Our border guard units need a radio-controlled tracked robot to inspect suspect objects at stations and crossings and carry them away.
Operators work out of sight of the object, and base mechanics keep the robots running with ordinary hand tools.

1. We need 40 robots a year. The maker will be a small special-vehicle builder with its own machining, sheet-metal and welding shop, and suppliers for castings, forgings, mouldings, printed parts, heat treatment and electronics.
2. Ready to drive, it is at most 1,000 mm long over the tracks, 520 mm wide and 700 mm high. The folded arm may overhang the front by 300 mm.
3. Two people lift it into a van: at most 60 kg.
4. It drives at 0.5 m/s or more, turns on the spot, climbs 30° ramps and mounts 120 mm kerbs.
5. The arm lifts 2.5 kg at full stretch and 5 kg close in. It reaches 800 mm ahead of the tracks, picks objects off the floor, and works to both sides without the vehicle moving.
6. It grips objects up to 180 mm across and can turn them over.
7. If power fails or the stop is pressed, the arm must not drop.
8. A stop on the robot cuts all motion but leaves the pictures on.
9. The operator must be able to see the way ahead, the object in the grip, and the surroundings from above the vehicle.
10. It runs on 24 V from its own batteries for 2 hours of mixed work, much of it standing and watching.
11. It works outdoors in rain and mud, and is hosed down afterwards: IP65.
12. A damaged track and its drive must be replaceable without opening the sealed body.

# The design

## Loads that size the machine

- **Ramp:** at the 60 kg limit with 5 kg in the grip, 65 × 9.81 × sin 30° = 319 N.
- **Turning on the spot:** 660 mm of track on the ground and friction of 0.7 need 0.7 × 589 × 0.66 / 4 = 68 N m.
- **Arm at full stretch:** 2.5 kg sits 1,147 mm from the shoulder, so 24.5 × 1.147 = 28 N m. I estimate 53 N m more for the arm itself, 81 in all.
- **Tipping sideways:** load and arm give at most 25 + 53 = 78 N m about the track's edge. About 45 kg of vehicle holds it down with 45 × 9.81 × 0.215 = 95 N m. That suits level ground only, and 5 kg held out as far would tip it even there: 50 + 53 = 103 N m. So the main board carries a tilt sensor. With it and the arm's encoders the controller sums the moments of the arm and of 5 kg in the grip about the outer edge of each track, and stops any drive that would take them past 70% of what holds the vehicle down there. That allows 66 N m on the level. About the lower edge on a side slope of 30°, with the vehicle's centre of gravity an estimated 150 mm up, it allows 0.7 × 45 × 9.81 × (0.215 × cos 30° − 0.15 × sin 30°) = 34 N m.

## Layout: a sealed hull between two track pods

The hull is a welded box, 631 × 274 mm. Each track, with its motor, is a pod of its own, hung on three bosses. Batteries sit at the rear to balance the arm, whose turret stands 505 mm ahead of the rear axle.

| Choice | Taken | Alternative | Why it loses |
|---|---|---|---|
| Track motor | Lengthwise in the pod, bevel gears | Across the hull | Two 135 mm motors end to end need 270 mm; the hull is 268 inside. Shafts would also pierce it |
| Driven wheel | Raised nose wheel | Rear wheel | The rear axle slides 12 mm to tension the belt; the drive would slide too |
| Arm joints | Worm gears, motors lying along the cases | Linear actuator at the shoulder | The arm is level 77° from mid-travel. On a 60 mm crank that takes 81 / (0.06 × 0.22) = 6.1 kN |
| | | Planetary motor on the joint's axis | A 105 mm motor and its brake more than double the 52 mm case |
| Track belt | Bought timing belt, tread moulded on | Belt moulded whole | We would have to lay its cords |
| Batteries | Two sealed lead-acid, 7.4 kg | Lithium | Lighter, but needs cell management; so far the tally of masses stays under the limit without it |

## Tracks

The belt has 150 teeth of 12.7 mm. A split 26-tooth sprocket drives two strips of it, and the road wheels run on the 26 mm between them. One sprocket turn moves 330 mm. At 11 N m per track the pull is 2 × 11 / 0.0525 = 419 N, which leaves 100 N for rolling on the ramp. Opposed, the tracks give 209 × 0.364 = 76 N m of turning. At the current limit one belt pulls about 315 N, which makes 114 N m for turning with a load; its driven strips may bear 480 N.

The nose axle is 175 mm up, above the kerb's edge.

## What each axis needs and gets

Worm joints are rated at motor torque × teeth × 45% efficiency.

| Axis | Needs | Gets |
|---|---|---|
| Track | 8.4 N m on the ramp, plus rolling | 3.8 × 3, less losses: 11 N m |
| Turret | About 45 N m, arm stretched across a 30° slope | 3.3 × 34 × 0.45 = 50 |
| Shoulder | 81 N m | 9 × 25 × 0.45 = 101 |
| Elbow | 19.5 N m for the load, plus the forearm | 50 |
| Wrist | 6.7 N m for the load, plus the hand | 1 × 34 × 0.45 = 15 |

Turret, elbow and wrist share one gear set; the shoulder has a coarser one on the same 45 mm centres. The turret runs on a 55 × 120 × 15 mm crossed roller bearing. The lower arm is two 6 mm plates, 37 mm deep. The rated lift bends them to about 81,000 / (2 × 6 × 37² / 6) = 30 MPa.

Both worms have a lead angle of 5.2°. With the gearheads behind them they should hold without brakes, and at rest a relay on each driver board shorts its two worm motors. That is too little under a raised load: all four worm motors must get spring-applied brakes that only drive power releases, at the cost of weight and a longer shoulder case. In the forearm they must share the 208 − 130 = 78 mm that the driver board leaves between the two motors.

## Gripper

A motor inside the roll spindle turns an M8 screw. With 1 N m, its thrust of 1,150 N on two cranks would make 575 × 17 / 120 = 81 N at the pads. To hold 5 kg, that takes a friction of 49 / (2 × 81) = 0.3 with nothing to spare, too much to ask of a wet object. So the motor has a slower gearhead, 60 rpm and 2 N m: 2,300 N of thrust, 163 N at the pads and a friction of 0.15. The jaws take 18 / 1.25 = 14 s from open to shut.

The driver limits this motor to 0.94 A, which makes 2 × 0.94 / 0.9 = 2.1 N m and 2,400 N. The M4 set screw on its shaft, tightened to 1.5 N m, presses on the flat with 1.5 / (0.2 × 0.004) = 1,900 N over a tip 2.5 mm wide and so holds 1,900 × 0.00125 = 2.4 N m; an M3 would hold about 1. By the same sum, other set screws are too weak for their motors' current limits: the roll pinion's M4 for 2.5 × 0.70 / 0.5 = 3.5 N m, the roll gear's M4 for 3.5 × 48 / 24 = 7 N m, and the M3 screws of camera pan and tilt for 1 × 0.32 / 0.2 = 1.6 N m. The pinion and the gear need keys, the camera head M4 screws. The M8 screw's core bears 2,400 / 33 = 73 MPa. With the jaws shut, each crank takes 1,200 / cos 26° = 1,340 N. That bends the crank to 1,340 × 14.4 / (8 × 9² / 6) = 180 MPa, and its 4 mm pin, held on both sides of a 10 mm gap, to 1,340 × 10 / 12 / 6.3 = 180 MPa as well. The pins bear most when the motor stalls with the jaws fully open: there they end their slots and pull along the cranks with 1,200 / sin 29° = 2,480 N each, which bends them to 2,480 × 10 / 12 / 6.3 = 330 MPa. Cold-drawn stainless pins bear that; annealed ones would not.
 Parallel links open the jaws to 210 mm. The jaw motor is fed through a slip ring, so roll is endless.

## Materials and processes at 40 a year

At this volume I cut parts from stock. Castings would need patterns, and every bearing seat would still be machined.

| Pieces | Material | Process and what it asks |
|---|---|---|
| Hull tub, walls, trays, pod hatches | 5052 | Laser, bending; hull welded, pod seats milled afterwards |
| Deck, track plates | 6061 | Laser, then milled; bearing seats bored from one side |
| Gear cases, wrist, battery lid | 6061 | Milled; pockets open to a joint face, corners round |
| Wheels, sprockets, turntable | 6061 | Turned |
| Arm plates, palm, finger links | 7075 | Milled |
| Worms, joint shafts | 42CrMo4 | Turned; worm threads hardened, journals ground |
| Drive shafts, hub rings, jaw screw | Stainless 303 | Turned |
| Roll gear, jaw nut | Phosphor bronze | Hobbed; milled |
| Guard frame, mast lug | S355 | Sawn or laser-cut, welded |
| Tread | CR rubber | Vulcanised onto the belt |
| Gripper camera hood | PA12 | Nylon powder printing |

Motors, worm wheels, bevel gears, bearings, seals, cameras, radio and connectors are bought.

## Power, stop and cables

Two contactors in series feed all drives, and the stop button breaks both coils. Logic, radio and cameras hang on the main switch instead. Separate 12 V converters keep a crushed camera lead from taking the other branches down.

Cables loop from the deck to the turret, along the lower arm's left side and round the elbow. The gripper's cable winds round the wrist axis. The mast camera turns on a slip ring.

## Assembly and service

1. Weld, machine and paint the hull; fit electronics and batteries.
2. Build the pods lying on one plate.
3. Build the worm drives, shim their bearings, and close the cases round them.
4. Hang the pods, fit the deck with its turret, then add the arm, and last the lid with frame and mast on it.

To change a pod, a mechanic opens its outer hatch, unplugs the motor and removes three M8 screws. The hull stays shut.

## Check against the brief

| Need | Verdict |
|---|---|
| Size | Met: 895 mm over the tracks, 464 wide over the handle posts, about 625 high, 250 overhang |
| 60 kg | To be weighed: 52 kg budgeted, but a tally of the pieces gives about 57 before the arm's brakes |
| Speed | Met: 110 rpm × 0.33 m = 0.6 m/s |
| Ramp, turning | Met on torque; grip to be tested |
| Kerb | To be tested |
| 2.5 kg at full stretch | Met on torque at the shoulder; to be tested |
| 5 kg close in | To be tested, and only with the forearm lowered. Lower arm upright, forearm 45° and gripper 30° down, the load takes 30 of 50 N m at the elbow and 12 of 15 at the wrist. With the forearm level it takes 39 at the elbow before the forearm's own weight |
| Reach | Met: 898 mm ahead to the middle of the finger tips |
| Floor | Met: lower arm 60° up and forearm 60° down put the wrist 106 mm above it |
| Both sides | Met: 100° each way, with less reach than ahead; stability to be tested |
| Grip | Width met: 210 mm. Roll is endless, but its pinion and gear still need keys; at 4.8 N m, 5 kg must be held within about 98 mm of its centre. Hold on wet objects to be tested |
| Arm holds | Missed: 5.2° is near the limit for polished, greased worms, and the brakes still need room |
| Stop | Met in the wiring plan: the button opens both contactors, the only feed of every drive, and leaves radio and cameras on. The main board's circuit isn't in the model yet; it must be drawn, then tested |
| Views | Met with three cameras, one picture at a time. The drive camera turns with the turret; with the arm to one side, the mast camera shows the way ahead |
| 24 V, 2 hours | Voltage met. Time to be tested: 288 Wh allows at most 144 W on average; both tracks at rated current would empty the batteries in under 45 minutes |
| IP65 | To be tested |
| Track change | Met: outer hatch, one plug and three M8 screws, all reached from outside |
| Hand tools | Met for tracks and batteries, whose screws take hexagon keys, spanners or fingers; pressed bearings and worm wheels need a press |

I accept these weak spots, the second only if the wheel's teeth bear it:

- Turret backlash of 0.08 mm becomes about 3 mm at the gripper.
- The shoulder has no slip clutch, so a blocked arm loads the teeth up to the current limit, 124 N m. That is 124 / 0.03125 = 3,970 N on the bronze wheel, and stays open until its teeth are worked out.
- The gripper sits 56.5 mm left of the forearm's middle.
- Roll, jaws and camera head are steered by sight.
- The battery lid lifts off with frame, mast and antenna on it.

## Next

The model that follows lacks the worm motors' brakes. Each of these steps holds up its release:

1. Find room for the worm motors' brakes without lengthening the forearm, and add up the weight again.
2. Tilt the robot to find the height of its centre of gravity, and try the reach limit on side slopes.
3. Try the jaws on wet, muddy objects.
4. Key the roll pinion and gear, fit the camera head's M4 set screws, and work out the shoulder wheel's teeth; if they are too weak, lower that motor's current limit or add a clutch.
5. Draw the main board's circuit and test the stop.

design.py (build123d, millimetres) builds the pieces and their assembly, and ends with product, the parts list, where each made piece names the folder of its shop programs. Its other words: bodies: what moves as one, the first standing still; joins: how the copies of a body hold; joints: a tree, each at 0 in the pose drawn; stops: copies that meet at the end of a range; loops: pins that close a linkage; couples: gears, screws, belts and cables; order: each copy with the way it comes from, and how far; show: about six seconds of the product at work; carries: the load of its use; yearly: how many are made in a year; spec: the ratings, loads, sizes and flows of such a product; drives: what moves each axis; tools: tool points with their payload; harnesses: wires and cables with their ends, holds and runs, cut to length; tolerances: datums, sizes and fits that matter, by piece. Part 1 of 5:

FILE: design.py
"""Tracked bomb disposal robot: hull, two track pods, a five-axis arm with a gripper, and a pan-and-tilt camera."""

import math
from collections import namedtuple
from functools import cache

from build123d import *


# x runs forward from the rear axle, y to the robot's left. A pair of sizes is (from, to).

# Hull
HULL_X = (-31, 600)
HULL_HALF = 137
FLOOR_Z = 50
DECK_Z = 165
DECK_T = 8
GASKET_T, GASKET_SEAT = 3, 2  # closed-cell foam, squeezed by a third when the metal faces meet
RIM_T, RIM_W, RIM_SCREW_IN, DECK_GROOVE = 10, 18, 7, (11.5, 17.5)
TUB_T, TUB_BEND_R, END_WALL_T = 3, 4, 6
STUD_HOLE, BLIND_NUT_HOLE, BOSS_HOLE, BOSS_SHANK, BOSS_HEAD = 4, 6.4, 16.3, 16, 24
RIM_Z = DECK_Z - DECK_T - RIM_T
BAY_Z = FLOOR_Z + TUB_T
DECK_SCREWS = [(x, s * (HULL_HALF - RIM_SCREW_IN)) for x in (-20, 85, 190, 290, 390, 490, 589) for s in (-1, 1)]
DECK_SCREWS += [(x, y) for x in (HULL_X[0] + RIM_SCREW_IN, HULL_X[1] - RIM_SCREW_IN) for y in (-45, 45)]
TOW_Z, TOW_SCREW_PITCH = 98, 74
CABLE_LOOP = (102, 4)  # the foot of the mast cable's loop on the rear wall, to the right of the tow bracket's middle and above it

# Batteries and electronics
BATTERY = (151, 98, 95)
BATTERY_X, BATTERY_GAP = 83, 10.5
BATTERY_POSTS = [(BATTERY_X + dx, 0) for dx in (-8, 52)]
BATTERY_WELL = (0, 166, -105, 105)
BATTERY_CLAMP, BATTERY_PAD = (65, 145, -40, 40), (6, 4)  # the pad free and squeezed
STRAP_W, STRAP_T, STRAP_R, STRAP_LAP, STRAP_RISE = 20, 1.5, 6, 60, 16  # lifting strap: bonded so far down each end, with so much room for fingers
FUSE_AT, FUSE_SCREWS = (116, 0), [(0, -22), (0, 22)]
BATTERY_TRAY, BATTERY_POST_AF = (BATTERY[0] + 2, 2 * BATTERY[1] + BATTERY_GAP + 2), 10
TRAY_T, TRAY_LIP, TRAY_NOTCH = 2, 16, 10
TRAY_STUDS = [(x, y) for x in (186, 540) for y in (-70, 70)]
TIE_BASE = (19, 4.5)
STANDOFF_H, BOARD_T, BOARD_HOLE = 8, 1.6, 3.2
MAIN_BOARD, MAIN_BOARD_AT = (170, 130), (285, 0)
MAIN_BOARD_HOLES = [(x, y) for x in (-80, 0, 80) for y in (-60, 60)]
HULL_BOARD, HULL_BOARD_AT, ARM_BOARD = (130, 72), (455, 40), (130, 32)
HULL_BOARD_HOLES = [(x, y) for x in (-61, 61) for y in (-30, 30)]
ARM_BOARD_HOLES = [(x, y) for x in (-61, 61) for y in (-12, 12)]
MAIN_SOCKETS = {  # family, place, turn, nets from pin 1 on
    "J1": ("XT60", (-72, -3), 90, ["GND", "BAT"]),
    "J2": ("MSTB", (69, -33), 90, ["R_A", "VM_R", "R_BRAKE", "R_B"]),
    "J3": ("MSTB", (69, 33), 90, ["L_A", "VM_L", "L_BRAKE", "L_B"]),
    "J4": ("VH", (70, 5), 0, ["VM_HULL", "GND"]),
    "J5": ("PH", (70, -6), 0, ["+12V_HULL", "GND", "CANH", "CANL", "VIDEO_MAST", "GND"]),
    "J6": ("VH", (-14, 53), 0, ["VM_ARM", "GND"]),
    "J7": ("PH", (-32, 54), 0, ["+12V_ARM", "GND", "CANH", "CANL", "VIDEO_HAND", "GND"]),
    "J8": ("XH", (-54, -54), 0, ["SWITCH", "+24V", "+24V", "COIL", "CHARGE", "GND", "CANH", "CANL", "GND"]),
    "J9": ("XH", (-72, -37), 90, ["+12V", "GND", "TX", "RX", "VIDEO_OUT", "GND"]),
    "J10": ("PH", (12.5, -59), 0, ["+12V_TURRET", "GND", "VIDEO_DRIVE", "GND", "+12V_TURRET", "LAMP"]),
    "J11": ("PH", (-22, -55), 0, ["+12V", "GND", "SELECT", "VIDEO_OUT", "GND", "VIDEO_HAND", "GND", "VIDEO_MAST", "GND", "VIDEO_DRIVE", "GND"]),
}
DRIVER_SOCKETS = {
    "J1": ("VH", (-49.5, 0), 90, ["VM", "GND"]),
    "J2": ("PH", (-58.5, 0), 90, ["+12V", "GND", "CANH", "CANL", "VIDEO", "GND"]),
    "J3": ("XH", (-40.5, 0), 90, ["M1_A", "M1_B", "ENC_V", "GND", "ENC_A", "ENC_B"]),
    "J4": ("XH", (47, 0), 270, ["M2_A", "M2_B", "ENC_V", "GND", "ENC_A", "ENC_B"]),
}
TOOL_NETS = ["M3_A", "M3_B", "M4_A", "M4_B", "+12V", "GND", "VIDEO", "GND"]
ARM_BOARD_SOCKETS = {**DRIVER_SOCKETS, "J5": ("PH", (54, 0), 90, TOOL_NETS)}
HULL_BOARD_SOCKETS = {**DRIVER_SOCKETS, "J5": ("PH", (54, 0), 90, TOOL_NETS + ["ZOOM_A", "ZOOM_B", "+12V", "LAMP"])}
# The small bridges of each driver board: the output, the motor's rated amps, and the kilohms that limit it to 64 / kilohms amps
HULL_BRIDGES = {"turret": ("M1", 1.5, 27), "camera pan": ("M3", 0.2, 200), "camera tilt": ("M4", 0.2, 200)}
ARM_BRIDGES = {"elbow": ("M1", 1.5, 27), "wrist": ("M2", 0.9, 47), "gripper roll": ("M3", 0.5, 91), "jaws": ("M4", 0.9, 68)}
TRACK_AMPS, SHOULDER_AMPS = (8, 12), (2.6, 3.2)  # rated, and the limit that the controller keeps by the shunt of each large bridge
BRAKE_AMPS, HULL_AMPS, ARM_AMPS = 0.3, 4.6, 3.9  # a track's brake, and all motors and encoders of each driver board
RADIO_AMPS, SWITCH_AMPS, CAMERA_AMPS, ZOOM_AMPS, HEAD_LAMP_AMPS, DRIVE_LAMP_AMPS, ENCODER_AMPS = 0.6, 0.1, 0.1, 0.2, 0.42, 0.25, 0.1  # at 12 V
STANDBY_AMPS = 0.05 + 2 * ENCODER_AMPS  # a driver board's logic and encoders, which fall back on its 12 V while the drives are cut
OUTLET_AMPS = {"J5": ZOOM_AMPS + HEAD_LAMP_AMPS + STANDBY_AMPS, "J7": CAMERA_AMPS + STANDBY_AMPS, "J9": RADIO_AMPS, "J10": CAMERA_AMPS + DRIVE_LAMP_AMPS, "J11": SWITCH_AMPS}
VIDEO_SWITCH, VIDEO_SWITCH_AT = (60, 30, 10), (415, -30)  # inside the hull, so that no outside lead carries more than its own camera's signal

# Battery lid, connector panel, frame and antenna
LID_X, LID_HALF, LID_TOP, LID_ROOF = (-13, 178), 121, 195, 4
LID_SCREWS = [(x, y) for x in (30, 169) for y in (-113, 113)]
LID_CLIPS = [(18, -1), (140, -1), (60, 1)]
LID_CLIP_Z = 186
AERIAL_GLAND = (52, -72)
RADIO, RADIO_AT, RADIO_Z, LID_VENT_Z = (90, 60, 16), (95, 20), 187, 180
PANEL_X, PANEL_HALF, PANEL_T = (218, 314), 106, 4
PANEL_SCREWS = [(x, y) for x in (223, 309) for y in (-101, 101)]
SWITCH_AT, CHARGE_AT, BREATHER_AT, SERVICE_AT = (246, -82), (289, -82), (286, -45), (241, 60)
STOP_AT = (289, 68)  # open from above
ARM_SOCKETS = [(241, -43), (241, 14)]
DECK_SOCKETS = [(200, -66), (332, -106)]
DECK_CLIPS = [(-23, 92), (-23, -100)]
ROD_D, FRAME_X, FRAME_HALF, FRAME_TOP, RUNG_HALF = 12, (4, 96), 113, 398, 64
TENON_D = 6
BRACKET_T = 16
ANTENNA_AT, ANTENNA_D, ANTENNA_TOP, ANTENNA_NUT = (60, -130), 22, 615, (24, 4)

# Track pods: drawn from the side, z across from the belt's middle
POD_Y = 182
PLATE_IN, PLATE_OUT, PLATE_LOW, PLATE_REAR = 24, 32, 43, 62
PLATE_MID = (PLATE_IN + PLATE_OUT) / 2
AXLE_Z, WHEEL_STEP = 56, 220
WHEELS = [(k * WHEEL_STEP, AXLE_Z) for k in range(4)]
NOSE = (774, 175)
WHEEL_D, WHEEL_HALF, WHEEL_WAIST, LOBE_D = 81, 23, 13, 66
WHEEL_BEARING, WHEEL_HUB_D, WHEEL_RIM_T, WHEEL_WEB = (40, 52, 7), 43.5, 4, 8
FLANGE_D, NOSE_FLANGE_D, FLANGE_IN, FLANGE_T = 100, 118, 34, 5
FLANGE_SCREWS = [(-14, 0), (14, 0)]
FLANGE_LOCKS = [(0, -15), (0, 15)]
BELT_W, BELT_TEETH, BELT_TOOTH, BELT_CORD, BELT_BODY = 66, 150, 2.3, 0.69, 2  # ISO 5296 belt 750 H: its two driven strips bear 480 N, the drive's limit is 315 N
TOOTH_ROOT, TOOTH_TIP = 6.1, 4.4
BELT_BACK, CLEATS, CLEAT_H, CLEAT_FOOT, CLEAT_TOP, FIRST_CLEAT = 4, 40, 9, 18, 10, 19
SPROCKET_TEETH, SPROCKET_D = 26, 103.7
SPROCKET_KEY = (5, 9.8)  # DIN 6885 keyway: width, and its floor from the axis
POD_BOLTS, BOLT_RECESS = [(75, 93), (328, 115), (577, 95)], (16, 1.5)
SPACER_PILOT = (12, 2)
HATCH, HATCH_T = (518, 698, 113, 176), 2
HATCH_SCREWS = [(x, y) for x in (530, 608, 686) for y in (122, 167)]
POD_SOCKET, SOCKET_BOSS, POD_SOCKET_L = (548, 135), (20, 32), 6  # the plug's nut stands free between the plates
HAND_HOLE = (536, 602, 117, 172)  # for the fingers that turn it
JACK_Z, JACK_X, YOKE_X, THRUST_X = 68, (104, 125), 93, 133
TAKE_UP = (-8, 4)  # travel of the rear axle
SLIDEWAY_Z, TONGUE_R = (JACK_Z - 16, JACK_Z + 16), 3.5
YOKE_NOSE = JACK_X[0] - TAKE_UP[0] - YOKE_X  # keeps the lock nut in the window
YOKE_SCREWS = [(YOKE_X, JACK_Z - 8), (YOKE_X, JACK_Z + 8)]
YOKE_HOLE, NUT_BAR = 5.2, (12, 5)  # both screws pass the whole pod, so it is clamped from outside
GUIDE_ALONG = (54, 708)
HANDLE_AT, HANDLE_SPAN, HANDLE_DROP, HANDLE_END, HANDLE_R, HANDLE_D = (392, 144), 100, 32, 7, 12, 8
HANDLE_POST, HANDLE_PIVOT, HANDLE_FORK, HANDLE_PIN_SEAT = (12, 18), 13, 5, 2.98
BEVEL_M, BEVEL_TEETH, BEVEL_FACE, BEVEL_BACKLASH = 1.5, (18, 54), 12, 0.15
PINION_X, PINION_KEY, PINION_KEY_X, PINION_BEARING = (27, 42.5), (3, 3, 14), 35, (10, 22, 6)
PINION_KEYWAY = (3.2, 6.4)  # DIN 6885 floors in shaft and hub
DRIVE_KEYS, DRIVE_KEYWAY, BEVEL_HUB = [(32, -17), (12, 26.5)], 4.5, (-3, 19)  # length and place of each key
GUARD_D, GUARD_SCREWS = (88, 97), [(-24, 0), (24, 0)]
FACE_SEAL, FACE_SEAL_Z = (86, 94, 3.2), WHEEL_WAIST + 2.5
TRACK_MOTOR_LEAN, MOUNT_X, MOUNT_SCREW_HALF = 190, (55, 65), 21

# Worm drives of turret, shoulder, elbow and wrist: the wheel turns about z, the worm of one start lies along x
# block: half the width and half the depth of a bearing block's pocket; keyway: DIN 6885 floors in shaft and coupling
WormSet = namedtuple("WormSet", "prefix module teeth face outside worm_d neck bearing shim block shaft key keyway coupling")
ARM_WORM = WormSet(prefix="", module=2, teeth=34, face=16, outside=73, worm_d=22, neck=14, bearing=(10, 26, 8), shim=(19, 26, 0.2),
                   block=(18, 16.5), shaft=8, key=(3, 3, 16), keyway=(2.2, 5.4), coupling=15)
SHOULDER_WORM = WormSet(prefix="shoulder ", module=2.5, teeth=25, face=20, outside=70, worm_d=27.5, neck=16, bearing=(12, 28, 8), shim=(20, 28, 0.2),
                        block=(20, 19), shaft=12, key=(4, 4, 16), keyway=(3.5, 7.8), coupling=21)
WORM_Y = (ARM_WORM.worm_d + ARM_WORM.module * ARM_WORM.teeth) / 2  # both sets have these centres
WORM_HALF, WORM_BACKLASH, WORM_EFFICIENCY = 18, 0.08, 0.45
WHEEL_HEX, HEX_TIGHT, HEX_CORNERS, HEX_LEAD = 27, 0.03, 30.5, 2
JOINT_BEARING, STUB_BEARING, JOINT_SEAL = (25, 47, 12), (25, 37, 7), (28, 35, 4)
HUB_SEAL, HUB_GROOVE_D, HUB_GROOVE_Z, HUB_BORE = (22, 2), 21.9, (23.5, 26.5), 25.05  # O-ring under each hub ring, squeezed by a fifth
BLOCK_X, COUPLING_X, MOTOR_PLATE_X, BLOCK_R = (23, 34), (32, 67.5), (61, 70), 4.2
WORM_END, WORM_KEY_X, MOTOR_KEY_X = 49.5, 40.5, 59
HUB_HALF, CASE_HALF, LINK_FACE = 9, 26, 28.5
CASE_DOWEL_D, CASE_DOWEL_DEEP = 3, 6
SQUARE, SQUARE_R, SQUARE_L, SQUARE_LEAD = 20, 4.5, 7, 0.5
SQUARE_PLAY, FLAT_BAND = 0.06, 0.015  # across the flats; each flat of the shafts and the wrist's socket lies within the band, plus or minus

# Gearmotors: diameter, length, pilot, bolt circle, thread, shaft, shaft length
MOTOR_28 = (28, 68, 16, 22, 3, 6, 20)
MOTOR_JAW = (28, 58, 16, 22, 3, 6, 20)
MOTOR_ROLL = (28, 85, 16, 22, 3, 8, 20)
MOTOR_32 = (32, 100, 16, 26, 3, ARM_WORM.shaft, 20)
MOTOR_WRIST = (32, 75, 16, 26, 3, ARM_WORM.shaft, 20)
MOTOR_42 = (42, 105, 22, 32, 4, SHOULDER_WORM.shaft, 20)
MOTOR_TRACK = (42, 135, 24, 35, 4, 12, MOUNT_X[1] - PINION_X[0] - 0.5)
WORM_MOTORS = {  # sizes, worm set, rpm, rated N m
    "Shoulder motor": (MOTOR_42, SHOULDER_WORM, 38, 9),
    "Arm motor": (MOTOR_32, ARM_WORM, 57, 3.3),
    "Wrist motor": (MOTOR_WRIST, ARM_WORM, 115, 1),
}

# Turret and shoulder
TURRET_X, TURNTABLE_D, TURNTABLE_Z, TURNTABLE_T = 505, 140, 186, 6
TURNTABLE_H, TURRET_GEAR_Z, TURRET_PIN_SEAT = 15, DECK_Z - DECK_T - 16.5, 4.98
TURRET_FLANGE, TURRET_SPIGOT, TURRET_PCD, FLANGE_PIN_SEAT = (52, 7), (20, 3), 41, 5.98
TURRET_FLANGE_Z = TURNTABLE_Z - TURNTABLE_H - TURRET_GEAR_Z
BASE_RING_D, BASE_RING_H, BASE_RING_PCD = 168, 12, 154
SLEW, SLEW_PCD, SLEW_SUNK = (55, 120, 15), (65, 105), 1
SHOULDER = (590, 256)
SHOULDER_R, SHOULDER_REAR, SHOULDER_BOX_TOP = 41, -184, 3
SHOULDER_FOOT = TURNTABLE_Z - SHOULDER[1]
SHOULDER_SCREWS = [(33, 33), (36.5, -24), (-53, -63), (-52, -10), (-120, -3), (-177, -4)]
SHOULDER_DOWELS = [(-45, -22), (-168, -2)]
SHOULDER_FEET, FOOT_HALF = (-45, -123, -135), 21
SHOULDER_VENT, SHOULDER_PLUG, SHOULDER_ENTRY, SHOULDER_CLIP = (-168, 12), (6, 6.4), (-100, -14), (-46, -45)
VIDEO_TILT, VIDEO_AT = 19, (440, 228)
SHELF, SHELF_T, VIDEO_SCREWS = (108, 30, 62), 4, [(9, 19), (99, 19)]
VIDEO_BOX, DRIVE_CAMERA = (104, 104, 21), (62, 44, 40)
DRIVE_CAMERA_AT, DRIVE_CAMERA_SCREWS = (50, 40), [(-20, 0), (20, 0)]
VIDEO_SOCKET = (-33, -33)
VIDEO_LID_SCREWS = [(x, y) for x in (-46, 46) for y in (-46, 46)]

# Lower arm and forearm
LOWER_ARM, LOWER_ARM_ANGLE = 350, 153.5
ARM_PLATE_Z, ARM_PLATE_W, ARM_HUB_D, HUB_PCD, HUB_SCREW_Z = (32, 38), 37, 44, 34, 34.6
BRACE_X, BRACE_HALF = (100, 190), 15
BRACE_SCREWS = [(113, -7), (150, 7)]
ARM_CLIPS = [(130, -4), (255, -4)]
FOREARM, FOREARM_ANGLE, FOREARM_DEEP, FOREARM_HALF = 523, 8.5, 44, 19
ELBOW_R, WRIST_R, SEAL_BOSS_D = 46, 51, 62
FOREARM_SCREWS = [(-40.5, 22), (-21, -36.3), (36.3, -21), (47, 61), (182, 28.5), (182, 61.5), (343, 28.5), (343, 61.5),
                  (FOREARM - 47, 61), (FOREARM - 38.3, -22), (FOREARM + 22, -38.3), (FOREARM + 42, 18)]
FOREARM_DOWELS = [(46, 28), (FOREARM - 46, 28)]
FOREARM_BOARD, FOREARM_BOARD_Z = 269, 11.5
FOREARM_HATCH, FOREARM_HATCH_T, FOREARM_WINDOW = (134, 349), 6, (190, 335)
FOREARM_HATCH_SCREWS = [(140, 28.5), (140, 61.5), *FOREARM_SCREWS[6:8]]  # the front pair also joins the halves
FOREARM_ENTRY, FOREARM_CLIP = (198, 50), (54, 46)
HOOD_EXIT, ARM_PLUG_EXIT, PLUG_TAIL = (-46, -12, 15), (58, 0, 29), (13, 12)
ARM_CABLE_D, BOOT_L = 6.2, 18
FOREARM_SOCKET, FOREARM_VENT, FOREARM_TOP_CLIP, ROOF_Z = 359, 312, 245, FOREARM_HALF / 2
STRIP_X, STRIP_HALF, STRIP_T, STRIP_SCREWS, GREASE_SCREWS, ROOF_SCREW_Z = (164, 384), 17.5, 1, (281, 331), (18, 500), 4

# Wrist and gripper: x along the gripper from the wrist axis, y across, z up
HAND_PITCH = 9
WRIST_X, WRIST_HALF, WRIST_Z, COVER_T = (-28, 48), 28, (-29, 55), 16
COVER_SCREWS = [(y, z) for y in (-23, 23) for z in (-24, 49)]
ROLL_ROOM_D, COVER_SPIGOT_L, COVER_SPIGOT_PLAY = 52, 2.5, 0.04  # the cover centres in the gear room
ROLL_BEARING, ROLL_TEETH, ROLL_GEAR_X, ROLL_WALL_X = (35, 47, 7), (24, 48), (28, 36), (12, 20)
ROLL_M, ROLL_BACKLASH, SLIP_RING_SCREW, SLIP_RING_END = 1, 0.08, (-17, 0), -21
ROLL_MOTOR_Z = ROLL_M * sum(ROLL_TEETH) / 2
SPLITTER_X, SPLITTER_Y, SPLITTER_Z, SPLITTER_SCREW = (-54, -33), (-36, -16), (-10, 10), (-21, -16)
HOOD_H, HOOD_LEAN, HOOD_SCREWS = (46, 19), 16, [(-15, -20), (-15, 20), (34, -20), (34, 20)]
PALM_X, PALM_HALF = (84, 94), 20
PALM_SCREWS = [(y, z) for y in (-20, 20) for z in (-11, 11)]
JAW_SEAL, JAW_GLAND_D, JAW_GLAND_X = (6, 1.5), 8.4, (90.2, 92)  # O-ring on the jaw motor's shaft, squeezed by a fifth
PIVOT, OUTER_PIVOT = (130, 31), (-6, 15)
FINGER, FINGER_ANGLE = 120, 12
LINK_W, LINK_HALF, LINK_BAR = 9, 15, 6
PIN_SEAT, PIN_EYE, PIN_SLOT = 3.98, 4.05, 4.1
CRANK_ANGLE, CRANK_SLOT, NUT_PIN_Y = -108.5, (16.5, 19.5), 14
BRIDGE_X = (149, 158)
JAW_THREAD_END, THRUST_COLLAR_T, NEEDLE_BEARING, JAW_BUSH = 147, 3, (4, 14, 4), (4, 8, 4)  # the bearing with its two washers
NEEDLE_X = JAW_THREAD_END + THRUST_COLLAR_T
TIP_LENGTH, TIP_FACE, TIP_T, TIP_Z, PAD = 47, -13.5, 5, (8, 18), (36, 10, 1.5)
FINGER_SHUT = math.degrees(math.asin((PAD[2] - TIP_FACE - PIVOT[1]) / FINGER))  # the pads meet
FINGER_OPEN = math.degrees(math.acos((PIVOT[1] - NUT_PIN_Y) / CRANK_SLOT[1])) - 90 - CRANK_ANGLE  # the nut's pins end their slots

# Mast and camera head
MAST_AT, MAST_W, MAST_WALL, MAST_R, MAST_Z = (110, 147.5), 35, 3, 3.5, (280, 398)
MAST_LUG_Z, MAST_LUG_T, MAST_RAIL_X = (282, 375), 10, (104, 120)
MAST_SCREWS = [(sum(MAST_RAIL_X) / 2, z) for z in (291, 366)]
MAST_DOWELS = [(sum(MAST_RAIL_X) / 2, z) for z in (305, 352)]
MAST_RAIL_T = MAST_AT[1] - MAST_W / 2 - FRAME_HALF - MAST_LUG_T / 2
FOOT_SPIGOT, FOOT_SCREW_Z, FOOT_SCREW_TURNS = 9, 5, (0, 90)
PAN_SLIP_Z, PAN_BEARING_Z, PAN_SET_Z, PAN_SOCKET_Z = (411, 423), (424, 431), 408, 393
PAN_D, PAN_Z, COLLAR_D, COLLAR_Z = 60, (386, 436), 66, (434.5, 443)
PAN_SEAL, PAN_NECK_D = (52, 60, 3.2), 42  # its lip runs on the housing's top, inside the collar's skirt
PAN_SEAL_Z = PAN_Z[1] + PAN_SEAL[2]
HEAD_SCREWS = [(x, y) for x in (-10, 10) for y in (-10, 10)]
HEAD_HALF, HEAD_TOP, TILT_Z, CAMERA_TILT = 25, 491, 542, 20
TILT_CASE_W, TILT_CASE_T, CHEEK_T = 56, 22, 6
JUNCTION_Z, JUNCTION_D, JUNCTION_GLAND = 470, 44, 9
TILT_CASE_SCREWS = [(-14, 458), (14, 458)]
TILT_COVER_SCREWS = [(-23, 449), (23, 449), (-23, 512), (23, 512)]
TILT_MOTOR_SCREWS = [(x, y) for x in (-9, 9) for y in (-22, 8)]
CAMERA_X, CAMERA_Y, CAMERA_HALF, CAMERA_LID_T, LENS_Y = (-45, 40), (-20, 34), 24, 4, 7
CAMERA_SCREWS = [(x, y) for x in (-40, 35) for y in (-15, 29)]
TILT_RANGE = (-80, 70)
TILT_PIN_SEAT, TILT_STOP_R, TILT_SHAFT, TILT_SET_Z, TILT_SEAL = 5.98, 14, (6, 11), 20, (6, 1.5)
LAMP_D, LAMP_L, LAMP_X = 40, 56, 2
CAMERA_SOCKET, LAMP_GLAND = (LENS_Y + 8, 0), (9, -13)

PITCH = {2: 0.4, 2.5: 0.45, 3: 0.5, 4: 0.7, 5: 0.8, 6: 1, 8: 1.25}
CLEAR = {2: 2.4, 2.5: 2.9, 3: 3.4, 4: 4.5, 5: 5.5, 6: 6.6, 8: 9}
# One ring of each ball bearing is pressed, on a journal of k5 to m5 or in a seat of N7 to P7; the other slides to its shoulder.
TIGHT = {10: 0.01, 12: 0.01, 22: 0.02, 25: 0.01, 35: 0.01, 40: 0.01, 47: 0.02}
DOWEL_FLOAT = 1  # each way along its slot, for the second dowel of a pair
CUT = Mode.SUBTRACT
CENTRE = [(0, 0)]
ALONG_X, ALONG_Y = Plane.YZ, Plane.ZX  # points on them are (y, z) and (z, x)


# ---------------------------------------------------------------- Features

def oblong(x0, x1, y0, y1, r=0):
    with BuildSketch() as sketch:
        with Locations(((x0 + x1) / 2, (y0 + y1) / 2)):
            Rectangle(abs(x1 - x0), abs(y1 - y0))
        if r:
            fillet(sketch.vertices(), r)
    return sketch.sketch


def centred(w, h, r=0):
    return oblong(-w / 2, w / 2, -h / 2, h / 2, r)


def rounds(points, d):
    with BuildSketch() as sketch:
        with Locations(*points):
            Circle(d / 2)
    return sketch.sketch


def slot(a, b, width):
    with BuildSketch() as sketch:
        SlotCenterPoint(((a[0] + b[0]) / 2, (a[1] + b[1]) / 2), b, width)
    return sketch.sketch


def hexagon(across_flats):
    with BuildSketch() as sketch:
        RegularPolygon(across_flats / 2, 6, major_radius=False)
    return sketch.sketch


def outline(*corners):
    """A polygon, counter-clockwise; a third number rounds that corner."""
    with BuildSketch() as sketch:
        Polygon(*[c[:2] for c in corners], align=None)
        for x, y, r in (c for c in corners if len(c) > 2):
            fillet(sketch.vertices().sort_by_distance((x, y, 0))[0], r)
    return sketch.sketch


def blended(r, shapes, less=()):
    """Shapes joined, others taken away, and every corner that is left rounded."""
    with BuildSketch() as sketch:
        for shape in shapes:
            add(shape)
        for shape in less:
            add(shape, mode=CUT)
        corners = []
        for vertex in sketch.vertices():
            ways = [edge % end for edge in sketch.edges() for end in (0, 1) if (edge @ end - Vector(vertex)).length < 1e-4]
            if abs(ways[0].dot(ways[1])) < 0.999:
                corners.append(vertex)
        fillet(corners, r)
    return sketch.sketch


def band(x0, x1, y0, y1, r, near, far):
    """A closed strip round an oblong, from near to far outside it."""
    return oblong(x0 - far, x1 + far, y0 - far, y1 + far, r + far) - oblong(x0 - near, x1 + near, y0 - near, y1 + near, r + near)


def pressed_on(bearing):
    """The journal for a pressed inner ring."""
    return bearing[0] + TIGHT[bearing[0]]


def circle_of(count, pcd, start=0):
    return [polar(pcd / 2, start + 360 * k / count) for k in range(count)]


def polar(r, degrees, about=(0, 0)):
    return about[0] + r * math.cos(math.radians(degrees)), about[1] + r * math.sin(math.radians(degrees))


def moved(frame, points):
    return [tuple((frame * Pos(*p)).position)[:2] for p in points]


def pad(sketch, z0, z1, on=Plane.XY, mode=Mode.ADD):
    extrude(on.offset(min(z0, z1)) * sketch, amount=abs(z1 - z0), dir=on.z_dir, mode=mode)


def pocket(sketch, z0, z1, on=Plane.XY):
    pad(sketch, z0, z1, on, CUT)


def turned(*profile):
    """A solid of revolution about z from the corners (diameter, z) of its section."""
    with BuildPart() as solid:
        with BuildSketch(Plane.XZ):
            Polygon(*[(d / 2, z) for d, z in profile], align=None)
        revolve(axis=Axis.Z)
    return solid.part


def ring(bore_d, d, z0, z1, edge=0.0):
    if not edge:
        return turned((bore_d, z0), (d, z0), (d, z1), (bore_d, z1))
    return turned((bore_d + 2 * edge, z0), (d - 2 * edge, z0), (d, z0 + edge), (d, z1 - edge), (d - 2 * edge, z1),
                  (bore_d + 2 * edge, z1), (bore_d, z1 - edge), (bore_d, z0 + edge))


def bore(points, profile, on=Plane.XY):
    tool = turned((0, profile[0][1]), *profile, (0, profile[-1][1]))
    add([on.location * Pos(*p) * tool for p in points], mode=CUT)


def drill(points, d, z0, z1, on=Plane.XY):
    bore(points, [(d, z0), (d, z1)], on)


def seat(points, d, z0, z1, on=Plane.XY, lead=0.5):
    """A fitting bore with a lead-in at z0."""
    bore(points, [(d + 2 * lead, z0), (d, z0 + math.copysign(lead, z1 - z0)), (d, z1)], on)


def dowel_slot(dowels, d, z0, z1, lead=0.0):
    """For the second of two dowels: it points at the first, so it clocks the piece whatever their distance. The lead-in lies at z0."""
    first, second = (Vector(at) for at in dowels)
    ends = [tuple(second + (first - second).normalized() * way * DOWEL_FLOAT)[:2] for way in (-1, 1)]
    pocket(slot(*ends, d), z0, z1)
    if lead:
        mouth = extrude(Plane.XY.offset(z0) * slot(*ends, d + 2 * lead), amount=lead, taper=45, mode=Mode.PRIVATE)
        add(mouth if z0 < z1 else mouth.mirror(Plane.XY.offset(z0)), mode=CUT)


def tap(points, m, z0, z1, on=Plane.XY):
    """A blind thread from z0 to z1, drilled two pitches deeper."""
    core = m - PITCH[m]
    bore(points, [(m, z0), (m, z1), (core, z1), (core, z1 + math.copysign(2 * PITCH[m], z1 - z0))], on)


def countersink(points, m, z0, z1, on=Plane.XY):
    """A hole for an ISO 10642 screw whose head lies at z0."""
    head = 2.24 * m
    bore(points, [(head, z0), (CLEAR[m], z0 + math.copysign((head - CLEAR[m]) / 2, z1 - z0)), (CLEAR[m], z1)], on)


def counterbore(points, m, z0, floor, z1, on=Plane.XY):
    """A hole for an ISO 4762 screw whose head is sunk from z0 to floor."""
    head = {3: 6.2, 4: 7.6, 5: 9.5, 6: 11}[m]
    bore(points, [(head, z0), (head, floor), (CLEAR[m], floor), (CLEAR[m], z1)], on)


def keyway(width, floor, z0, z1):
    pocket(oblong(0, floor, -width / 2, width / 2), z0, z1)


def key_seat(width, length, z, floor):
    """A DIN 6885 keyway on the +x side of a shaft."""
    pocket(slot((0, z - (length - width) / 2), (0, z + (length - width) / 2), width), floor, floor + width, ALONG_X)


def rim_edges(part, z):
    """The outer edges of the largest flat face at height z."""
    faces = [f for f in part.faces().filter_by(Plane.XY) if abs(f.center().Z - z) < 1e-4]
    return max(faces, key=lambda f: f.area).outer_wire().edges()


def square_socket(points, z0, z1, on=Plane.XY):
    """For the square of a joint's shaft, with a lead-in at z0."""
    for at in points:
        pocket(Pos(*at) * centred(SQUARE, SQUARE, SQUARE_R), z0, z1, on)
        mouth = centred(SQUARE + 2 * SQUARE_LEAD, SQUARE + 2 * SQUARE_LEAD, SQUARE_R + SQUARE_LEAD)
        extrude(on.offset(z0) * Pos(*at) * mouth, amount=SQUARE_LEAD, taper=45, mode=CUT)


def gear_outline(module, teeth, backlash):
    """Involute teeth of 20 degrees, one centred on +x."""
    pitch, pressure = module * teeth / 2, math.radians(20)
    base, root, tip = pitch * math.cos(pressure), pitch - 1.25 * module, pitch + module

    def half(r):
        angle = math.acos(min(base / r, 1))
        return math.degrees((math.pi * module / 2 - backlash) / 2 / pitch + math.tan(pressure) - pressure - math.tan(angle) + angle)

    flank = (max(base, root), pitch, tip)
    with BuildLine() as tooth:
        for side in (-1, 1):
            ThreePointArc(*[polar(r, side * half(r)) for r in flank])
            if base > root:
                Line(*[polar(r, side * half(r)) for r in (root, base)])
        ThreePointArc(*[polar(tip, side * half(tip)) for side in (-1, 0, 1)])
        ThreePointArc(*[polar(root, a) for a in (half(root), 180 / teeth, 360 / teeth - half(root))])
    return Face(Wire([edge.rotate(Axis.Z, 360 * k / teeth) for k in range(teeth) for edge in tooth.edges()]))


def mirrored(part):
    with BuildPart() as other:
        add(part)
        mirror(about=Plane.XY, mode=Mode.REPLACE)
    return other.part


# ---------------------------------------------------------------- Standard parts and bought units

def shank(m, length):
    return (0, -length), (m - 0.8, -length), (m, 0.4 - length)


def make_cap_screw(m, length):
    head = {2: 3.8, 2.5: 4.5, 3: 5.5, 4: 7, 5: 8.5, 6: 10}[m]
    with BuildPart() as screw:
        add(turned(*shank(m, length), (m, 0), (head, 0), (head, 0.9 * m), (0.9 * head, m), (0, m)))
        pocket(hexagon(0.8 * m), 0.45 * m, m)
    return screw.part


def make_button_screw(m, length):
    head, high = {3: 5.7, 4: 7.6, 5: 9.5, 6: 10.5, 8: 14}[m], 0.55 * m
    with BuildPart() as screw:
        add(turned(*shank(m, length), (m, 0), (head, 0), (head, 0.15 * high), (0.9 * head, 0.4 * high), (0.48 * head, high), (0, high)))
        pocket(hexagon(0.62 * m), 0.3 * high, high)
    return screw.part


def make_countersunk_screw(m, length):
    with BuildPart() as screw:
        add(turned(*shank(m, length), (m, -0.62 * m), (2.24 * m, 0), (0, 0)))
        pocket(hexagon(0.62 * m), -0.45 * m, 0)
    return screw.part


def make_set_screw(m, length):
    with BuildPart() as screw:
        add(turned(*shank(m, length), (m, 0), (0, 0)))
        pocket(hexagon(m / 2), -0.4 * length, 0)
    return screw.part


def make_hexagon_bolt(m, length):
    with BuildPart() as bolt:
        add(turned(*shank(m, length), (m, 0), (0, 0)))
        pad(hexagon(13), 0, 5.3)
    return bolt.part


def make_dowel_pin(d, length):
    with BuildPart() as pin:
        pad(rounds(CENTRE, d), 0, length)
        chamfer(pin.edges().filter_by(GeomType.CIRCLE), d / 10)
    return pin.part


def make_nut(m, across_flats, high):
    with BuildPart() as nut:
        pad(hexagon(across_flats), 0, high)
        drill(CENTRE, m, 0, high)
    return nut.part


def make_thumb_screw():
    with BuildPart() as screw:
        add(turned(*shank(5, 45), (5, 0), (10, 0), (10, 4), (19, 4), (20, 4.5), (20, 8.5), (19, 9), (0, 9)))
        drill(circle_of(12, 21), 2.5, 4, 9)
    return screw.part


def make_key(width, high, length):
    with BuildPart() as key:
        pad(slot((width / 2 - length / 2, 0), (length / 2 - width / 2, 0), width), 0, high)
    return key.part


def raceway(bore_d, d, width, play=0.0):
    land, ridge = (bore_d + share * (d - bore_d) + 2 * play for share in (0.32, 0.45))
    low, high = 0.35 * width - play, 0.65 * width + play
    return [(land, 0.3), (land, low), (ridge, low), (ridge, high), (land, high), (land, width - 0.3)]


def make_inner_ring(bore_d, d, width):
    way = raceway(bore_d, d, width)
    face = way[0][0] - 0.6
    return turned((bore_d, 0.3), (bore_d + 0.6, 0), (face, 0), *way, (face, width), (bore_d + 0.6, width), (bore_d, width - 0.3))


def make_outer_ring(bore_d, d, width):
    seal = d - 0.3 * (d - bore_d)
    return turned((seal, 0.3), (seal, 0), (d - 0.6, 0), (d, 0.3), (d, width - 0.3), (d - 0.6, width), (seal, width), (seal, width - 0.3), *raceway(bore_d, d, width, 0.05)[::-1])


def make_shaft_seal(bore_d, d, width):
    wall = (d - bore_d) / 4
    return turned((bore_d, 1), (bore_d + wall, 1), (bore_d + wall + 1, width - 2), (d - wall, width - 2), (d - wall, 0), (d, 0), (d, width), (bore_d + 1.5, width), (bore_d, 2))


def make_face_seal(bore_d, d, high):
    return turned((bore_d, 0), (d, 0), (d, 1.5), (bore_d + 3, 1.5), (d - 1, high - 0.5), (d - 1, high), (d - 2, high), (bore_d, 1.8))


def make_washer(bore_d, d, thick):
    return ring(bore_d, d, 0, thick)


def make_slew_ring(outer):
    pitch_d = sum(SLEW_PCD) / 2
    with BuildPart() as part:
        add(ring(pitch_d + 0.1, SLEW[1], 0, SLEW[2]) if outer else ring(SLEW[0], pitch_d, 0, SLEW[2]))
        counterbore(circle_of(8, SLEW_PCD[outer], 22.5), 5, *((SLEW[2], 9.5, 0) if outer else (0, 5.5, SLEW[2])))
    return part.part


def make_gearmotor(d, length, pilot, pcd, m, shaft, _):
    with BuildPart() as motor:
        joint = -0.4 * length  # between gearhead and motor
        add(turned((0, -length), (d - 3, -length), (d - 2, 10 - length), (d, 10 - length), (d, joint - 1), (d - 1, joint - 0.5), (d, joint), (d, 0), (pilot, 0), (pilot, 2), (0, 2)))
        drill(circle_of(4, pcd, 45), m, 0, -7)
        drill(CENTRE, shaft + 0.1, 2, -8)
    return motor.part


def flat_of(shaft):
    """From a shaft's axis to its flat."""
    return shaft / 2 - (0.5 if shaft < 8 else 1)


def make_motor_shaft(d, length):
    with BuildPart() as shaft:
        add(turned((0, -8), (d, -8), (d, length - 0.5), (d - 1, length), (0, length)))
        pocket(oblong(flat_of(d), d, -d, d), 4, length)
    return shaft.part


def make_keyed_motor_shaft(motor_piece):
    motor, gears = WORM_MOTORS[motor_piece][:2]
    d, length = motor[5:]
    with BuildPart() as shaft:
        add(turned((0, -8), (d, -8), (d, length - 0.5), (d - 1, length), (0, length)))
        key_seat(gears.key[0], gears.key[2], MOTOR_PLATE_X[1] - MOTOR_KEY_X, gears.keyway[0])
    return shaft.part


def make_track_motor_shaft():  # its end screw clamps the pinion and the bearing's inner ring against the shoulder
    (d, length), end, shoulder = MOTOR_TRACK[5:], PINION_BEARING[0], MOUNT_X[1] - PINION_X[1] - PINION_BEARING[2]
    with BuildPart() as shaft:
        add(turned((0, -8), (d, -8), (d, shoulder), (end, shoulder), (end, length - 0.5), (end - 1, length), (0, length)))
        key_seat(PINION_KEY[0], PINION_KEY[2], MOUNT_X[1] - PINION_KEY_X, PINION_KEYWAY[0])
        tap(CENTRE, 4, length, length - 10)
    return shaft.part


def wheel_gap(gears, z):
    """The gap on +x that the worm's thread sweeps out of its wheel at height z."""
    pitch, worm_r, lead = gears.module * gears.teeth / 2, gears.worm_d / 2, worm_lead(gears)
    deepest, root = (math.sqrt((worm_r + share * gears.module) ** 2 - z ** 2) - worm_r for share in (1, 1.25))

    def flank(depth, side):
        r = math.hypot(worm_r + depth, z)
        return side * (lead / 2 - worm_gap(gears, r) + WORM_BACKLASH / 2) + lead * math.asin(z / r) / math.tau

    def contact(depth, side):
        along = -depth * 0.01 / (flank(depth + 0.005, side) - flank(depth - 0.005, side))  # there its normal meets the pitch point
        return *polar(math.hypot(pitch - depth, along), math.degrees(math.atan2(along, pitch - depth) + (flank(depth, side) - along) / pitch)), z

    depths = [deepest - k * (deepest + 1.5 * gears.module) / 4 for k in range(5)]
    with BuildLine(mode=Mode.PRIVATE) as gap:
        flanks = [Spline([contact(depth, side) for depth in depths]) for side in (-1, 1)]
        feet = [edge @ 0 for edge in flanks]
        Polyline(feet[0], *[(pitch - root, foot.Y, z) for foot in feet], feet[1])
        Line(flanks[0] @ 1, flanks[1] @ 1)
    return gap.wire()


def make_worm_wheel(gears):
    half, web_d = gears.face / 2, JOINT_BEARING[1] + 2
    gap = Solid.make_loft([wheel_gap(gears, k * (half + 0.2) / 2) for k in range(-2, 3)])
    with BuildPart() as wheel:
        add(ring(web_d, gears.outside, -half, half))
        pad(rounds(CENTRE, web_d), 1 - HUB_HALF, HUB_HALF - 1)
        pad(rounds(CENTRE, 33), -HUB_HALF, HUB_HALF)
        Torus(WORM_Y, gears.worm_d / 2 - gears.module, mode=CUT)  # throat
        with PolarLocations(0, gears.teeth, 180 / gears.teeth):
            add(gap, mode=CUT)
        pocket(hexagon(WHEEL_HEX), -HUB_HALF, HUB_HALF)
    return wheel.part


def bevel_gear(teeth, mate, back):
    """A straight bevel gear whose cone has its apex at the origin and opens along +z; back: (diameter, z) of its hub."""
    cone, reach = math.atan2(teeth, mate), BEVEL_M * math.hypot(teeth, mate) / 2
    toe, spur = 1 - BEVEL_FACE / reach, reach * math.tan(cone)

    def heel(height, across=0.0, share=1.0):
        return Vector(reach * math.sin(cone) + height * math.cos(cone), across, reach * math.cos(cone) - height * math.sin(cone)) * share

    def flank(height):
        angle = math.acos(min(spur * math.cos(math.radians(20)) / (spur + height), 1))
        turn = (math.pi * BEVEL_M / 2 + BEVEL_BACKLASH) / 2 / spur + math.tan(angle) - angle - math.tan(math.radians(20)) + math.radians(20)
        return (spur + height) * math.cos(turn) - spur, (spur + height) * math.sin(turn)

    side = [flank(k * BEVEL_M) for k in (-1.25, -0.4, 0.4, 1.3)]
    gap = side + [(height, -across) for height, across in side[::-1]]
    tool = Solid.make_loft([Wire.make_polygon([heel(*p, share) for p in gap]) for share in (toe - 0.05, 1.05)], ruled=True)
    blank = [heel(-1.5 * BEVEL_M, 0, toe), heel(BEVEL_M, 0, toe), heel(BEVEL_M), heel(-1.5 * BEVEL_M)]
    with BuildPart() as gear:
        add(turned((0, blank[0].Z), *[(2 * p.X, p.Z) for p in blank], *back, (0, back[-1][1])))
        with PolarLocations(0, teeth):
            add(tool, mode=CUT)
    return gear.part


def make_bevel_pinion():
    with BuildPart() as pinion:
        add(bevel_gear(*BEVEL_TEETH, [(21, PINION_X[1] - 1)]))
        pad(rounds(CENTRE, 15), *PINION_X)
        seat(CENTRE, PINION_BEARING[0], *PINION_X[::-1], lead=0.3)
        keyway(PINION_KEY[0], PINION_KEYWAY[1], *PINION_X)
    return pinion.part


def make_bevel_wheel():
    with BuildPart() as wheel:
        add(bevel_gear(*BEVEL_TEETH[::-1], [(76, BEVEL_HUB[1])]))
        drill(CENTRE, 46, 0, 12)
        pad(rounds(CENTRE, 28), *BEVEL_HUB)
        seat(CENTRE, 15, *BEVEL_HUB)
        keyway(*SPROCKET_KEY, *BEVEL_HUB)
    return wheel.part


def make_tilt_motor():
    with BuildPart() as motor:
        pad(oblong(-14, 14, -27, 13, 3), -18, 0)
        pad(rounds([(-9, 0)], 17), -55, -27, ALONG_Y)
        drill(TILT_MOTOR_SCREWS, 3, 0, -6)
        drill(CENTRE, 6.1, 0, -8)
    return motor.part


def make_battery():
    length, width, high = BATTERY
    with BuildPart() as battery:
        pad(centred(length, width, 3), 0, high)
        chamfer(rim_edges(battery, 0), 1.5)
        for y in (-30, 30):
            pad(oblong(-64, -60, y - 3.15, y + 3.15), high, high + 5)
            pad(oblong(-64, -52, y - 3.15, y + 3.15), high + 4.2, high + 5)  # 6.3 tab
    return battery.part


def make_fuse_holder():
    with BuildPart() as holder:
        pad(centred(22, 34, 2), 0, 9)
        pad(centred(10, 52, 3), 0, 3)
        pad(centred(5.5, 19, 1), 9, 12)  # the fuse's back
        for y in (-10, 10):
            pad(oblong(-20, -11, y - 3.15, y + 3.15), 5.6, 6.4)  # 6.3 tab
        drill(FUSE_SCREWS, CLEAR[3], 0, 3)
    return holder.part


def make_module(length, width, high):
    """An electronic module in a can with two fixing ears"""
    with BuildPart() as module:
        pad(centred(length - 20, width, 2), 0, high)
        pad(centred(length, 14, 3), 0, 2)
        drill([(s * (length / 2 - 5), 0) for s in (-1, 1)], CLEAR[3], 0, 2)
    return module.part


def make_radio_modem():
    return make_module(*RADIO)


def make_video_switch():
    return make_module(*VIDEO_SWITCH)


def make_gland(cable_d):
    with BuildPart() as gland:
        add(turned((cable_d, -10), (12, -10), (12, 4), (15, 4), (15, 13), (10, 17), (cable_d, 17)))
        pad(hexagon(15), 0, 3)
        drill(CENTRE, cable_d, 0, 3)
    return gland.part


def make_small_gland(cable_d):
    return turned((cable_d, -5), (8, -5), (8, 0), (10, 0), (10, 7), (7, 10), (cable_d, 10))


def make_cable_clip(cable_d):
    """Its screw hole lies at the origin; the cable runs along x beside it."""
    y, z = clip_eye(cable_d)
    with BuildPart() as clip:
        pad(oblong(-5, 5, -4.5, y, 1), 0, 2)
        pad(rounds([(y, z)], 2 * z), -5, 5, ALONG_X)
        pad(oblong(-5, 5, y - 1.5, y + 1.5), 0, 1)
        drill([(y, z)], cable_d, -5, 5, ALONG_X)
        drill(CENTRE, CLEAR[4], 0, 2)
    return clip.part


def make_open_cable_clip(cable_d):
    y, z = clip_eye(cable_d)
    with BuildPart() as clip:
        add(make_cable_clip(cable_d))
        pocket(Pos(0, y) * centred(10, 0.7 * cable_d), z, 2 * z)  # the cable snaps in and out
    return clip.part


def make_tie_base():
    width, high = TIE_BASE
    with BuildPart() as base:
        pad(centred(width, width, 2), 0, 1.5)
        pad(centred(9, 6), 1.5, high)
        pocket(centred(5, 6), 1.5, high - 1.2)
    return base.part


def clip_eye(cable_d):
    return cable_d / 2 + 5.5, cable_d / 2 + 1


def make_panel_part(*profile):
    """A round switch, socket or plug: (diameter, z) from its inner end to its top; the panel's face is z = 0."""
    return turned((0, profile[0][1]), *profile, (0, profile[-1][1]))


def make_arm_plug():
    (end, _, high), (d, length) = ARM_PLUG_EXIT, PLUG_TAIL
    with BuildPart() as plug:
        add(turned((18, 0), (23, 0), (23, 10), (21, 11), (21, 17), (25, 18), (25, 36), (22, 39), (0, 39), (0, 6), (18, 6)))
        add(Pos(0, 0, high) * Rot(0, 90, 0) * make_panel_part((19, 0), (19, 30), (21, 31), (21, 44), (d, end - length), (d, end)))
    return plug.part


def make_breakout_boot():
    """Shrunk over a connector's tail and filled with resin: each of its two legs seals and grips one cable, and only their cores go on."""
    d, length = PLUG_TAIL
    with BuildPart() as boot:
        add(turned((d, 1 - length), (d + 3, 1 - length), (d + 3, 4), (ARM_CABLE_D + 2, 9), (0, 9), (0, 0), (d, 0)))
        pad(rounds([(0, s * ARM_CABLE_D / 2) for s in (-1, 1)], ARM_CABLE_D + 3), 0, BOOT_L)
    return boot.part


def make_lead_splitter():
    y, z = SPLITTER_SCREW
    with BuildPart() as splitter:
        pad(oblong(*SPLITTER_Y, *SPLITTER_Z, 2), *SPLITTER_X, ALONG_X)
        pad(slot((y, z), (y, SPLITTER_Z[1] - 6), 9), SPLITTER_X[1], WRIST_X[0], ALONG_X)  # foot
        drill([SPLITTER_SCREW], CLEAR[4], SPLITTER_X[1], WRIST_X[0], ALONG_X)
    return splitter.part


def make_m12_plug():
    with BuildPart() as plug:
        add(turned((12, 0), (15, 0), (15, 7), (13, 8), (14.5, 9), (14.5, 22), (12, 24), (0, 24), (0, 5), (12, 5)))
        add(Pos(0, 0, 16) * Rot(0, 90, 0) * make_panel_part((12, 0), (11, 24), (9.5, 38)))
    return plug.part


def make_track_plug():
    with BuildPart() as plug:
        add(turned((12, 0), (20, 0), (20, 8), (14, 8.5), (16, 9), (16, 22), (13, 24), (0, 24), (0, 5), (12, 5)))
        add(Pos(0, 0, 16) * Rot(0, 90, 0) * make_panel_part((13.5, 0), (13.5, 24), (11, 38)))
    return plug.part

def make_bulkhead_connector():
    """An angled hood on its base; the cables leave along -x, the contacts face the wall."""
    with BuildPart() as connector:
        pad(oblong(-46, 20, -8, 8, 3), 0, 3)
        pad(oblong(-23, 10, 0, 25, 5), -34, 10, ALONG_X)
        pad(rounds([HOOD_EXIT[1:]], PLUG_TAIL[0]), HOOD_EXIT[0], HOOD_EXIT[0] + PLUG_TAIL[1], ALONG_X)
        drill([(-42, 0), (15, 0)], CLEAR[3], 0, 3)
    return connector.part


def make_antenna():
    top, nut = ANTENNA_TOP - LID_TOP - BRACKET_T, ANTENNA_NUT[1]
    return make_panel_part((12, -12), (12, nut), (ANTENNA_D, nut), (ANTENNA_D, top - 1), (ANTENNA_D - 2, top))


def make_drive_camera():
    length, width, high = DRIVE_CAMERA
    with BuildPart() as camera:
        pad(oblong(-width / 2, width / 2, 0, high, 4), -length / 2, length / 2, ALONG_X)
        pad(rounds([(0, high / 2)], 30), length / 2, length / 2 + 8, ALONG_X)
        drill([(0, high / 2)], 24, length / 2 + 8, length / 2 + 5, ALONG_X)
        pad(rounds(CENTRE, 8.6), high, high + 5)  # boot of its lead
        for z0, z1 in ((0, 8), (high, high - 8)):
            drill(DRIVE_CAMERA_SCREWS, 4, z0, z1)
    return camera.part


def make_drive_lamp():
    with BuildPart() as lamp:
        pad(centred(54, 46, 5), 0, 14)
        pocket(oblong(-17, 17, 3, 11, 2), 26, 27, ALONG_X)
        drill([(0, -16), (0, 16)], CLEAR[3], 0, 14)
    return lamp.part


def make_zoom_camera():
    with BuildPart() as camera:
        pad(oblong(-24, 20, LENS_Y - 17, LENS_Y + 17, 2), -CAMERA_HALF + CAMERA_LID_T, 14)
        pad(rounds([(LENS_Y, -2)], 26), 20, 33, ALONG_X)
        drill([(-14, LENS_Y), (14, LENS_Y)], 3, -CAMERA_HALF, -14)
    return camera.part


def make_head_lamp():
    with BuildPart() as lamp:
        add(Pos(-LAMP_L / 2, 0, LAMP_D / 2 + 3) * Rot(0, 90, 0) * turned(
            (0, -8), (8, -8), (8, 0), (LAMP_D - 3, 0), (LAMP_D, 1.5), (LAMP_D, 12), (LAMP_D - 2, 13), (LAMP_D - 2, 20), (LAMP_D, 21),
            (LAMP_D, LAMP_L - 1), (LAMP_D - 2, LAMP_L), (LAMP_D - 6, LAMP_L), (LAMP_D - 6, LAMP_L - 2), (0, LAMP_L - 2)))
        add(make_panel_part((8, -9), (8, 0), (18, 0), (18, 7)))
    return lamp.part


def make_clinch_stud():
    return turned((0, 0), (4, 0), (4, 11.5), (3.1, 12), (0, 12))


def make_clinch_standoff():
    return ring(3, 4.2, 0, STANDOFF_H)


def make_blind_nut():
    return turned((5, -1.4), (BLIND_NUT_HOLE, -1.4), (BLIND_NUT_HOLE, 0), (8.7, 0), (8.7, 3), (6.4, 3), (6.4, 11), (0, 11), (0, 10), (4.2, 10), (4.2, 8.5), (5, 8.5))


def make_thrust_washer():
    return ring(6.1, 14, 0, 1)


def make_o_ring(bore_d, cord):
    with BuildPart() as seal:
        Torus((bore_d + cord) / 2, cord / 2)
    return seal.part


def make_needle_bearing_washer():
    return ring(*NEEDLE_BEARING[:2], 0, 1)


def make_needle_bearing_cage():
    """The needles in their cage, and the washer that stands still"""
    bore_d, d, high = NEEDLE_BEARING
    return turned((bore_d + 1.5, 1), (d - 1, 1), (d - 1, high - 1), (d, high - 1), (d, high), (bore_d + 0.1, high), (bore_d + 0.1, high - 1), (bore_d + 1.5, high - 1))


def make_jaw_bush():
    return ring(*JAW_BUSH[:2], 0, JAW_BUSH[2], 0.3)


def make_tilt_bush():
    return turned((6.05, -5), (8, -5), (8, 0), (12, 0), (12, 0.95), (6.05, 0.95))


def make_grease_plug():
    with BuildPart() as plug:
        add(make_panel_part((5, -3.5), (5, 0), (12, 0), (12, 5), (10, 6)))
        pocket(hexagon(4), 3, 6)
    return plug.part


def make_vent_plug():
    return make_panel_part((5, -4), (5, 0), (9, 0), (9, 3), (14, 3), (14, 8), (11, 10))


def make_lid_vent():
    return make_panel_part((20, -8), (20, 0), (24, 0), (24, 5), (21, 6))


def make_breather_cap():
    return make_panel_part((20, -10), (20, 0), (24, 0), (24, 5), (30, 6), (30, 12), (24, 16), (14, 17), (13, 16))


def make_hole_plug():
    return make_panel_part((10, -6), (11.3, -5), (11.3, 0), (14, 0), (13, 1.2))


def make_main_switch():
    with BuildPart() as switch:
        add(make_panel_part((16, -28), (16, 0), (20, 0), (20, 2), (19, 2), (19, 11), (16, 13)))
        drill(circle_of(10, 20.5), 3, 3, 13)
    return switch.part


def make_stop_button():
    return make_panel_part((16, -24), (16, 0), (22, 0), (22, 7), (16, 7), (16, 11), (30, 12), (30, 17), (24, 20), (12, 21))


def make_charging_socket():
    return make_panel_part((20, -12), (20, 0), (30, 0), (30, 2), (24, 2), (24, 10), (21, 12))


def make_service_socket():
    return make_panel_part((16, -12), (16, 0), (20, 0), (20, 3), (15, 3), (15, 8), (17, 8), (17, 18), (14, 20))


def make_arm_socket():
    return make_panel_part((20, -12), (20, 0), (26, 0), (26, 3), (21, 3), (21, 8), (23, 9), (23, 22), (18, 22), (18, 28))


def make_m12_socket():
    return make_panel_part((12, -6), (12, 0), (15, 0), (15, 3), (12, 3), (12, 8))


def make_track_socket():
    return make_panel_part((16, -10), (16, 0), (20, 0), (20, 4), (14, 4), (14, POD_SOCKET_L), (12, POD_SOCKET_L), (12, POD_SOCKET_L + 5))


def make_gripper_camera():
    return make_panel_part((14, -45), (14, 0), (11, 0), (11, -1))


def make_camera_window():
    return make_panel_part((30, 0), (30, 2))


def make_roll_slip_ring():
    return make_panel_part((15.95, SLIP_RING_END), (15.95, 8), (8.05, 8), (8.05, -8))


def make_roll_slip_ring_rotor():
    return make_panel_part((7.95, -8), (7.95, 16))


def make_pan_slip_ring():
    return ring(30.1, 47.9, 0, PAN_SLIP_Z[1] - PAN_SLIP_Z[0])


def make_pan_slip_ring_rotor():
    return ring(14.08, 30, 0, PAN_SLIP_Z[1] - PAN_SLIP_Z[0])


# ---------------------------------------------------------------- Hull

def tub_section(inset):
    half, low, r = HULL_HALF - inset, FLOOR_Z + inset, TUB_BEND_R + TUB_T - inset
    return outline((-half, low, r), (half, low, r), (half, RIM_Z), (-half, RIM_Z))


def make_hull_tub():
    ends = HULL_X[0] + END_WALL_T, HULL_X[1] - END_WALL_T
    with BuildPart() as tub:
        pad(tub_section(0), *ends, ALONG_X)
        pocket(tub_section(TUB_T), *ends, ALONG_X)
        drill([p[::-1] for p in POD_BOLTS + [POD_SOCKET]], BOSS_HOLE, -HULL_HALF, HULL_HALF, ALONG_Y)
        drill(BATTERY_POSTS + TRAY_STUDS, STUD_HOLE, FLOOR_Z, BAY_Z)  # clinch studs
    return tub.part


def make_front_wall():
    with BuildPart() as wall:
        pad(tub_section(0), 0, END_WALL_T)
    return wall.part


def make_rear_wall():
    with BuildPart() as wall:
        add(make_front_wall())
        drill([(0, TOW_Z + s * TOW_SCREW_PITCH / 2) for s in (-1, 1)], BLIND_NUT_HOLE, 0, END_WALL_T)
    return wall.part


def hull_opening():
    return HULL_X[0] + RIM_W, HULL_X[1] - RIM_W, RIM_W - HULL_HALF, HULL_HALF - RIM_W, 8


def make_hull_rim():
    with BuildPart() as rim:
        pad(oblong(*HULL_X, -HULL_HALF, HULL_HALF, 2), 0, RIM_T)
        pocket(oblong(*hull_opening()), 0, RIM_T)
        tap(DECK_SCREWS, 4, RIM_T, RIM_T - 7.1)
    return rim.part
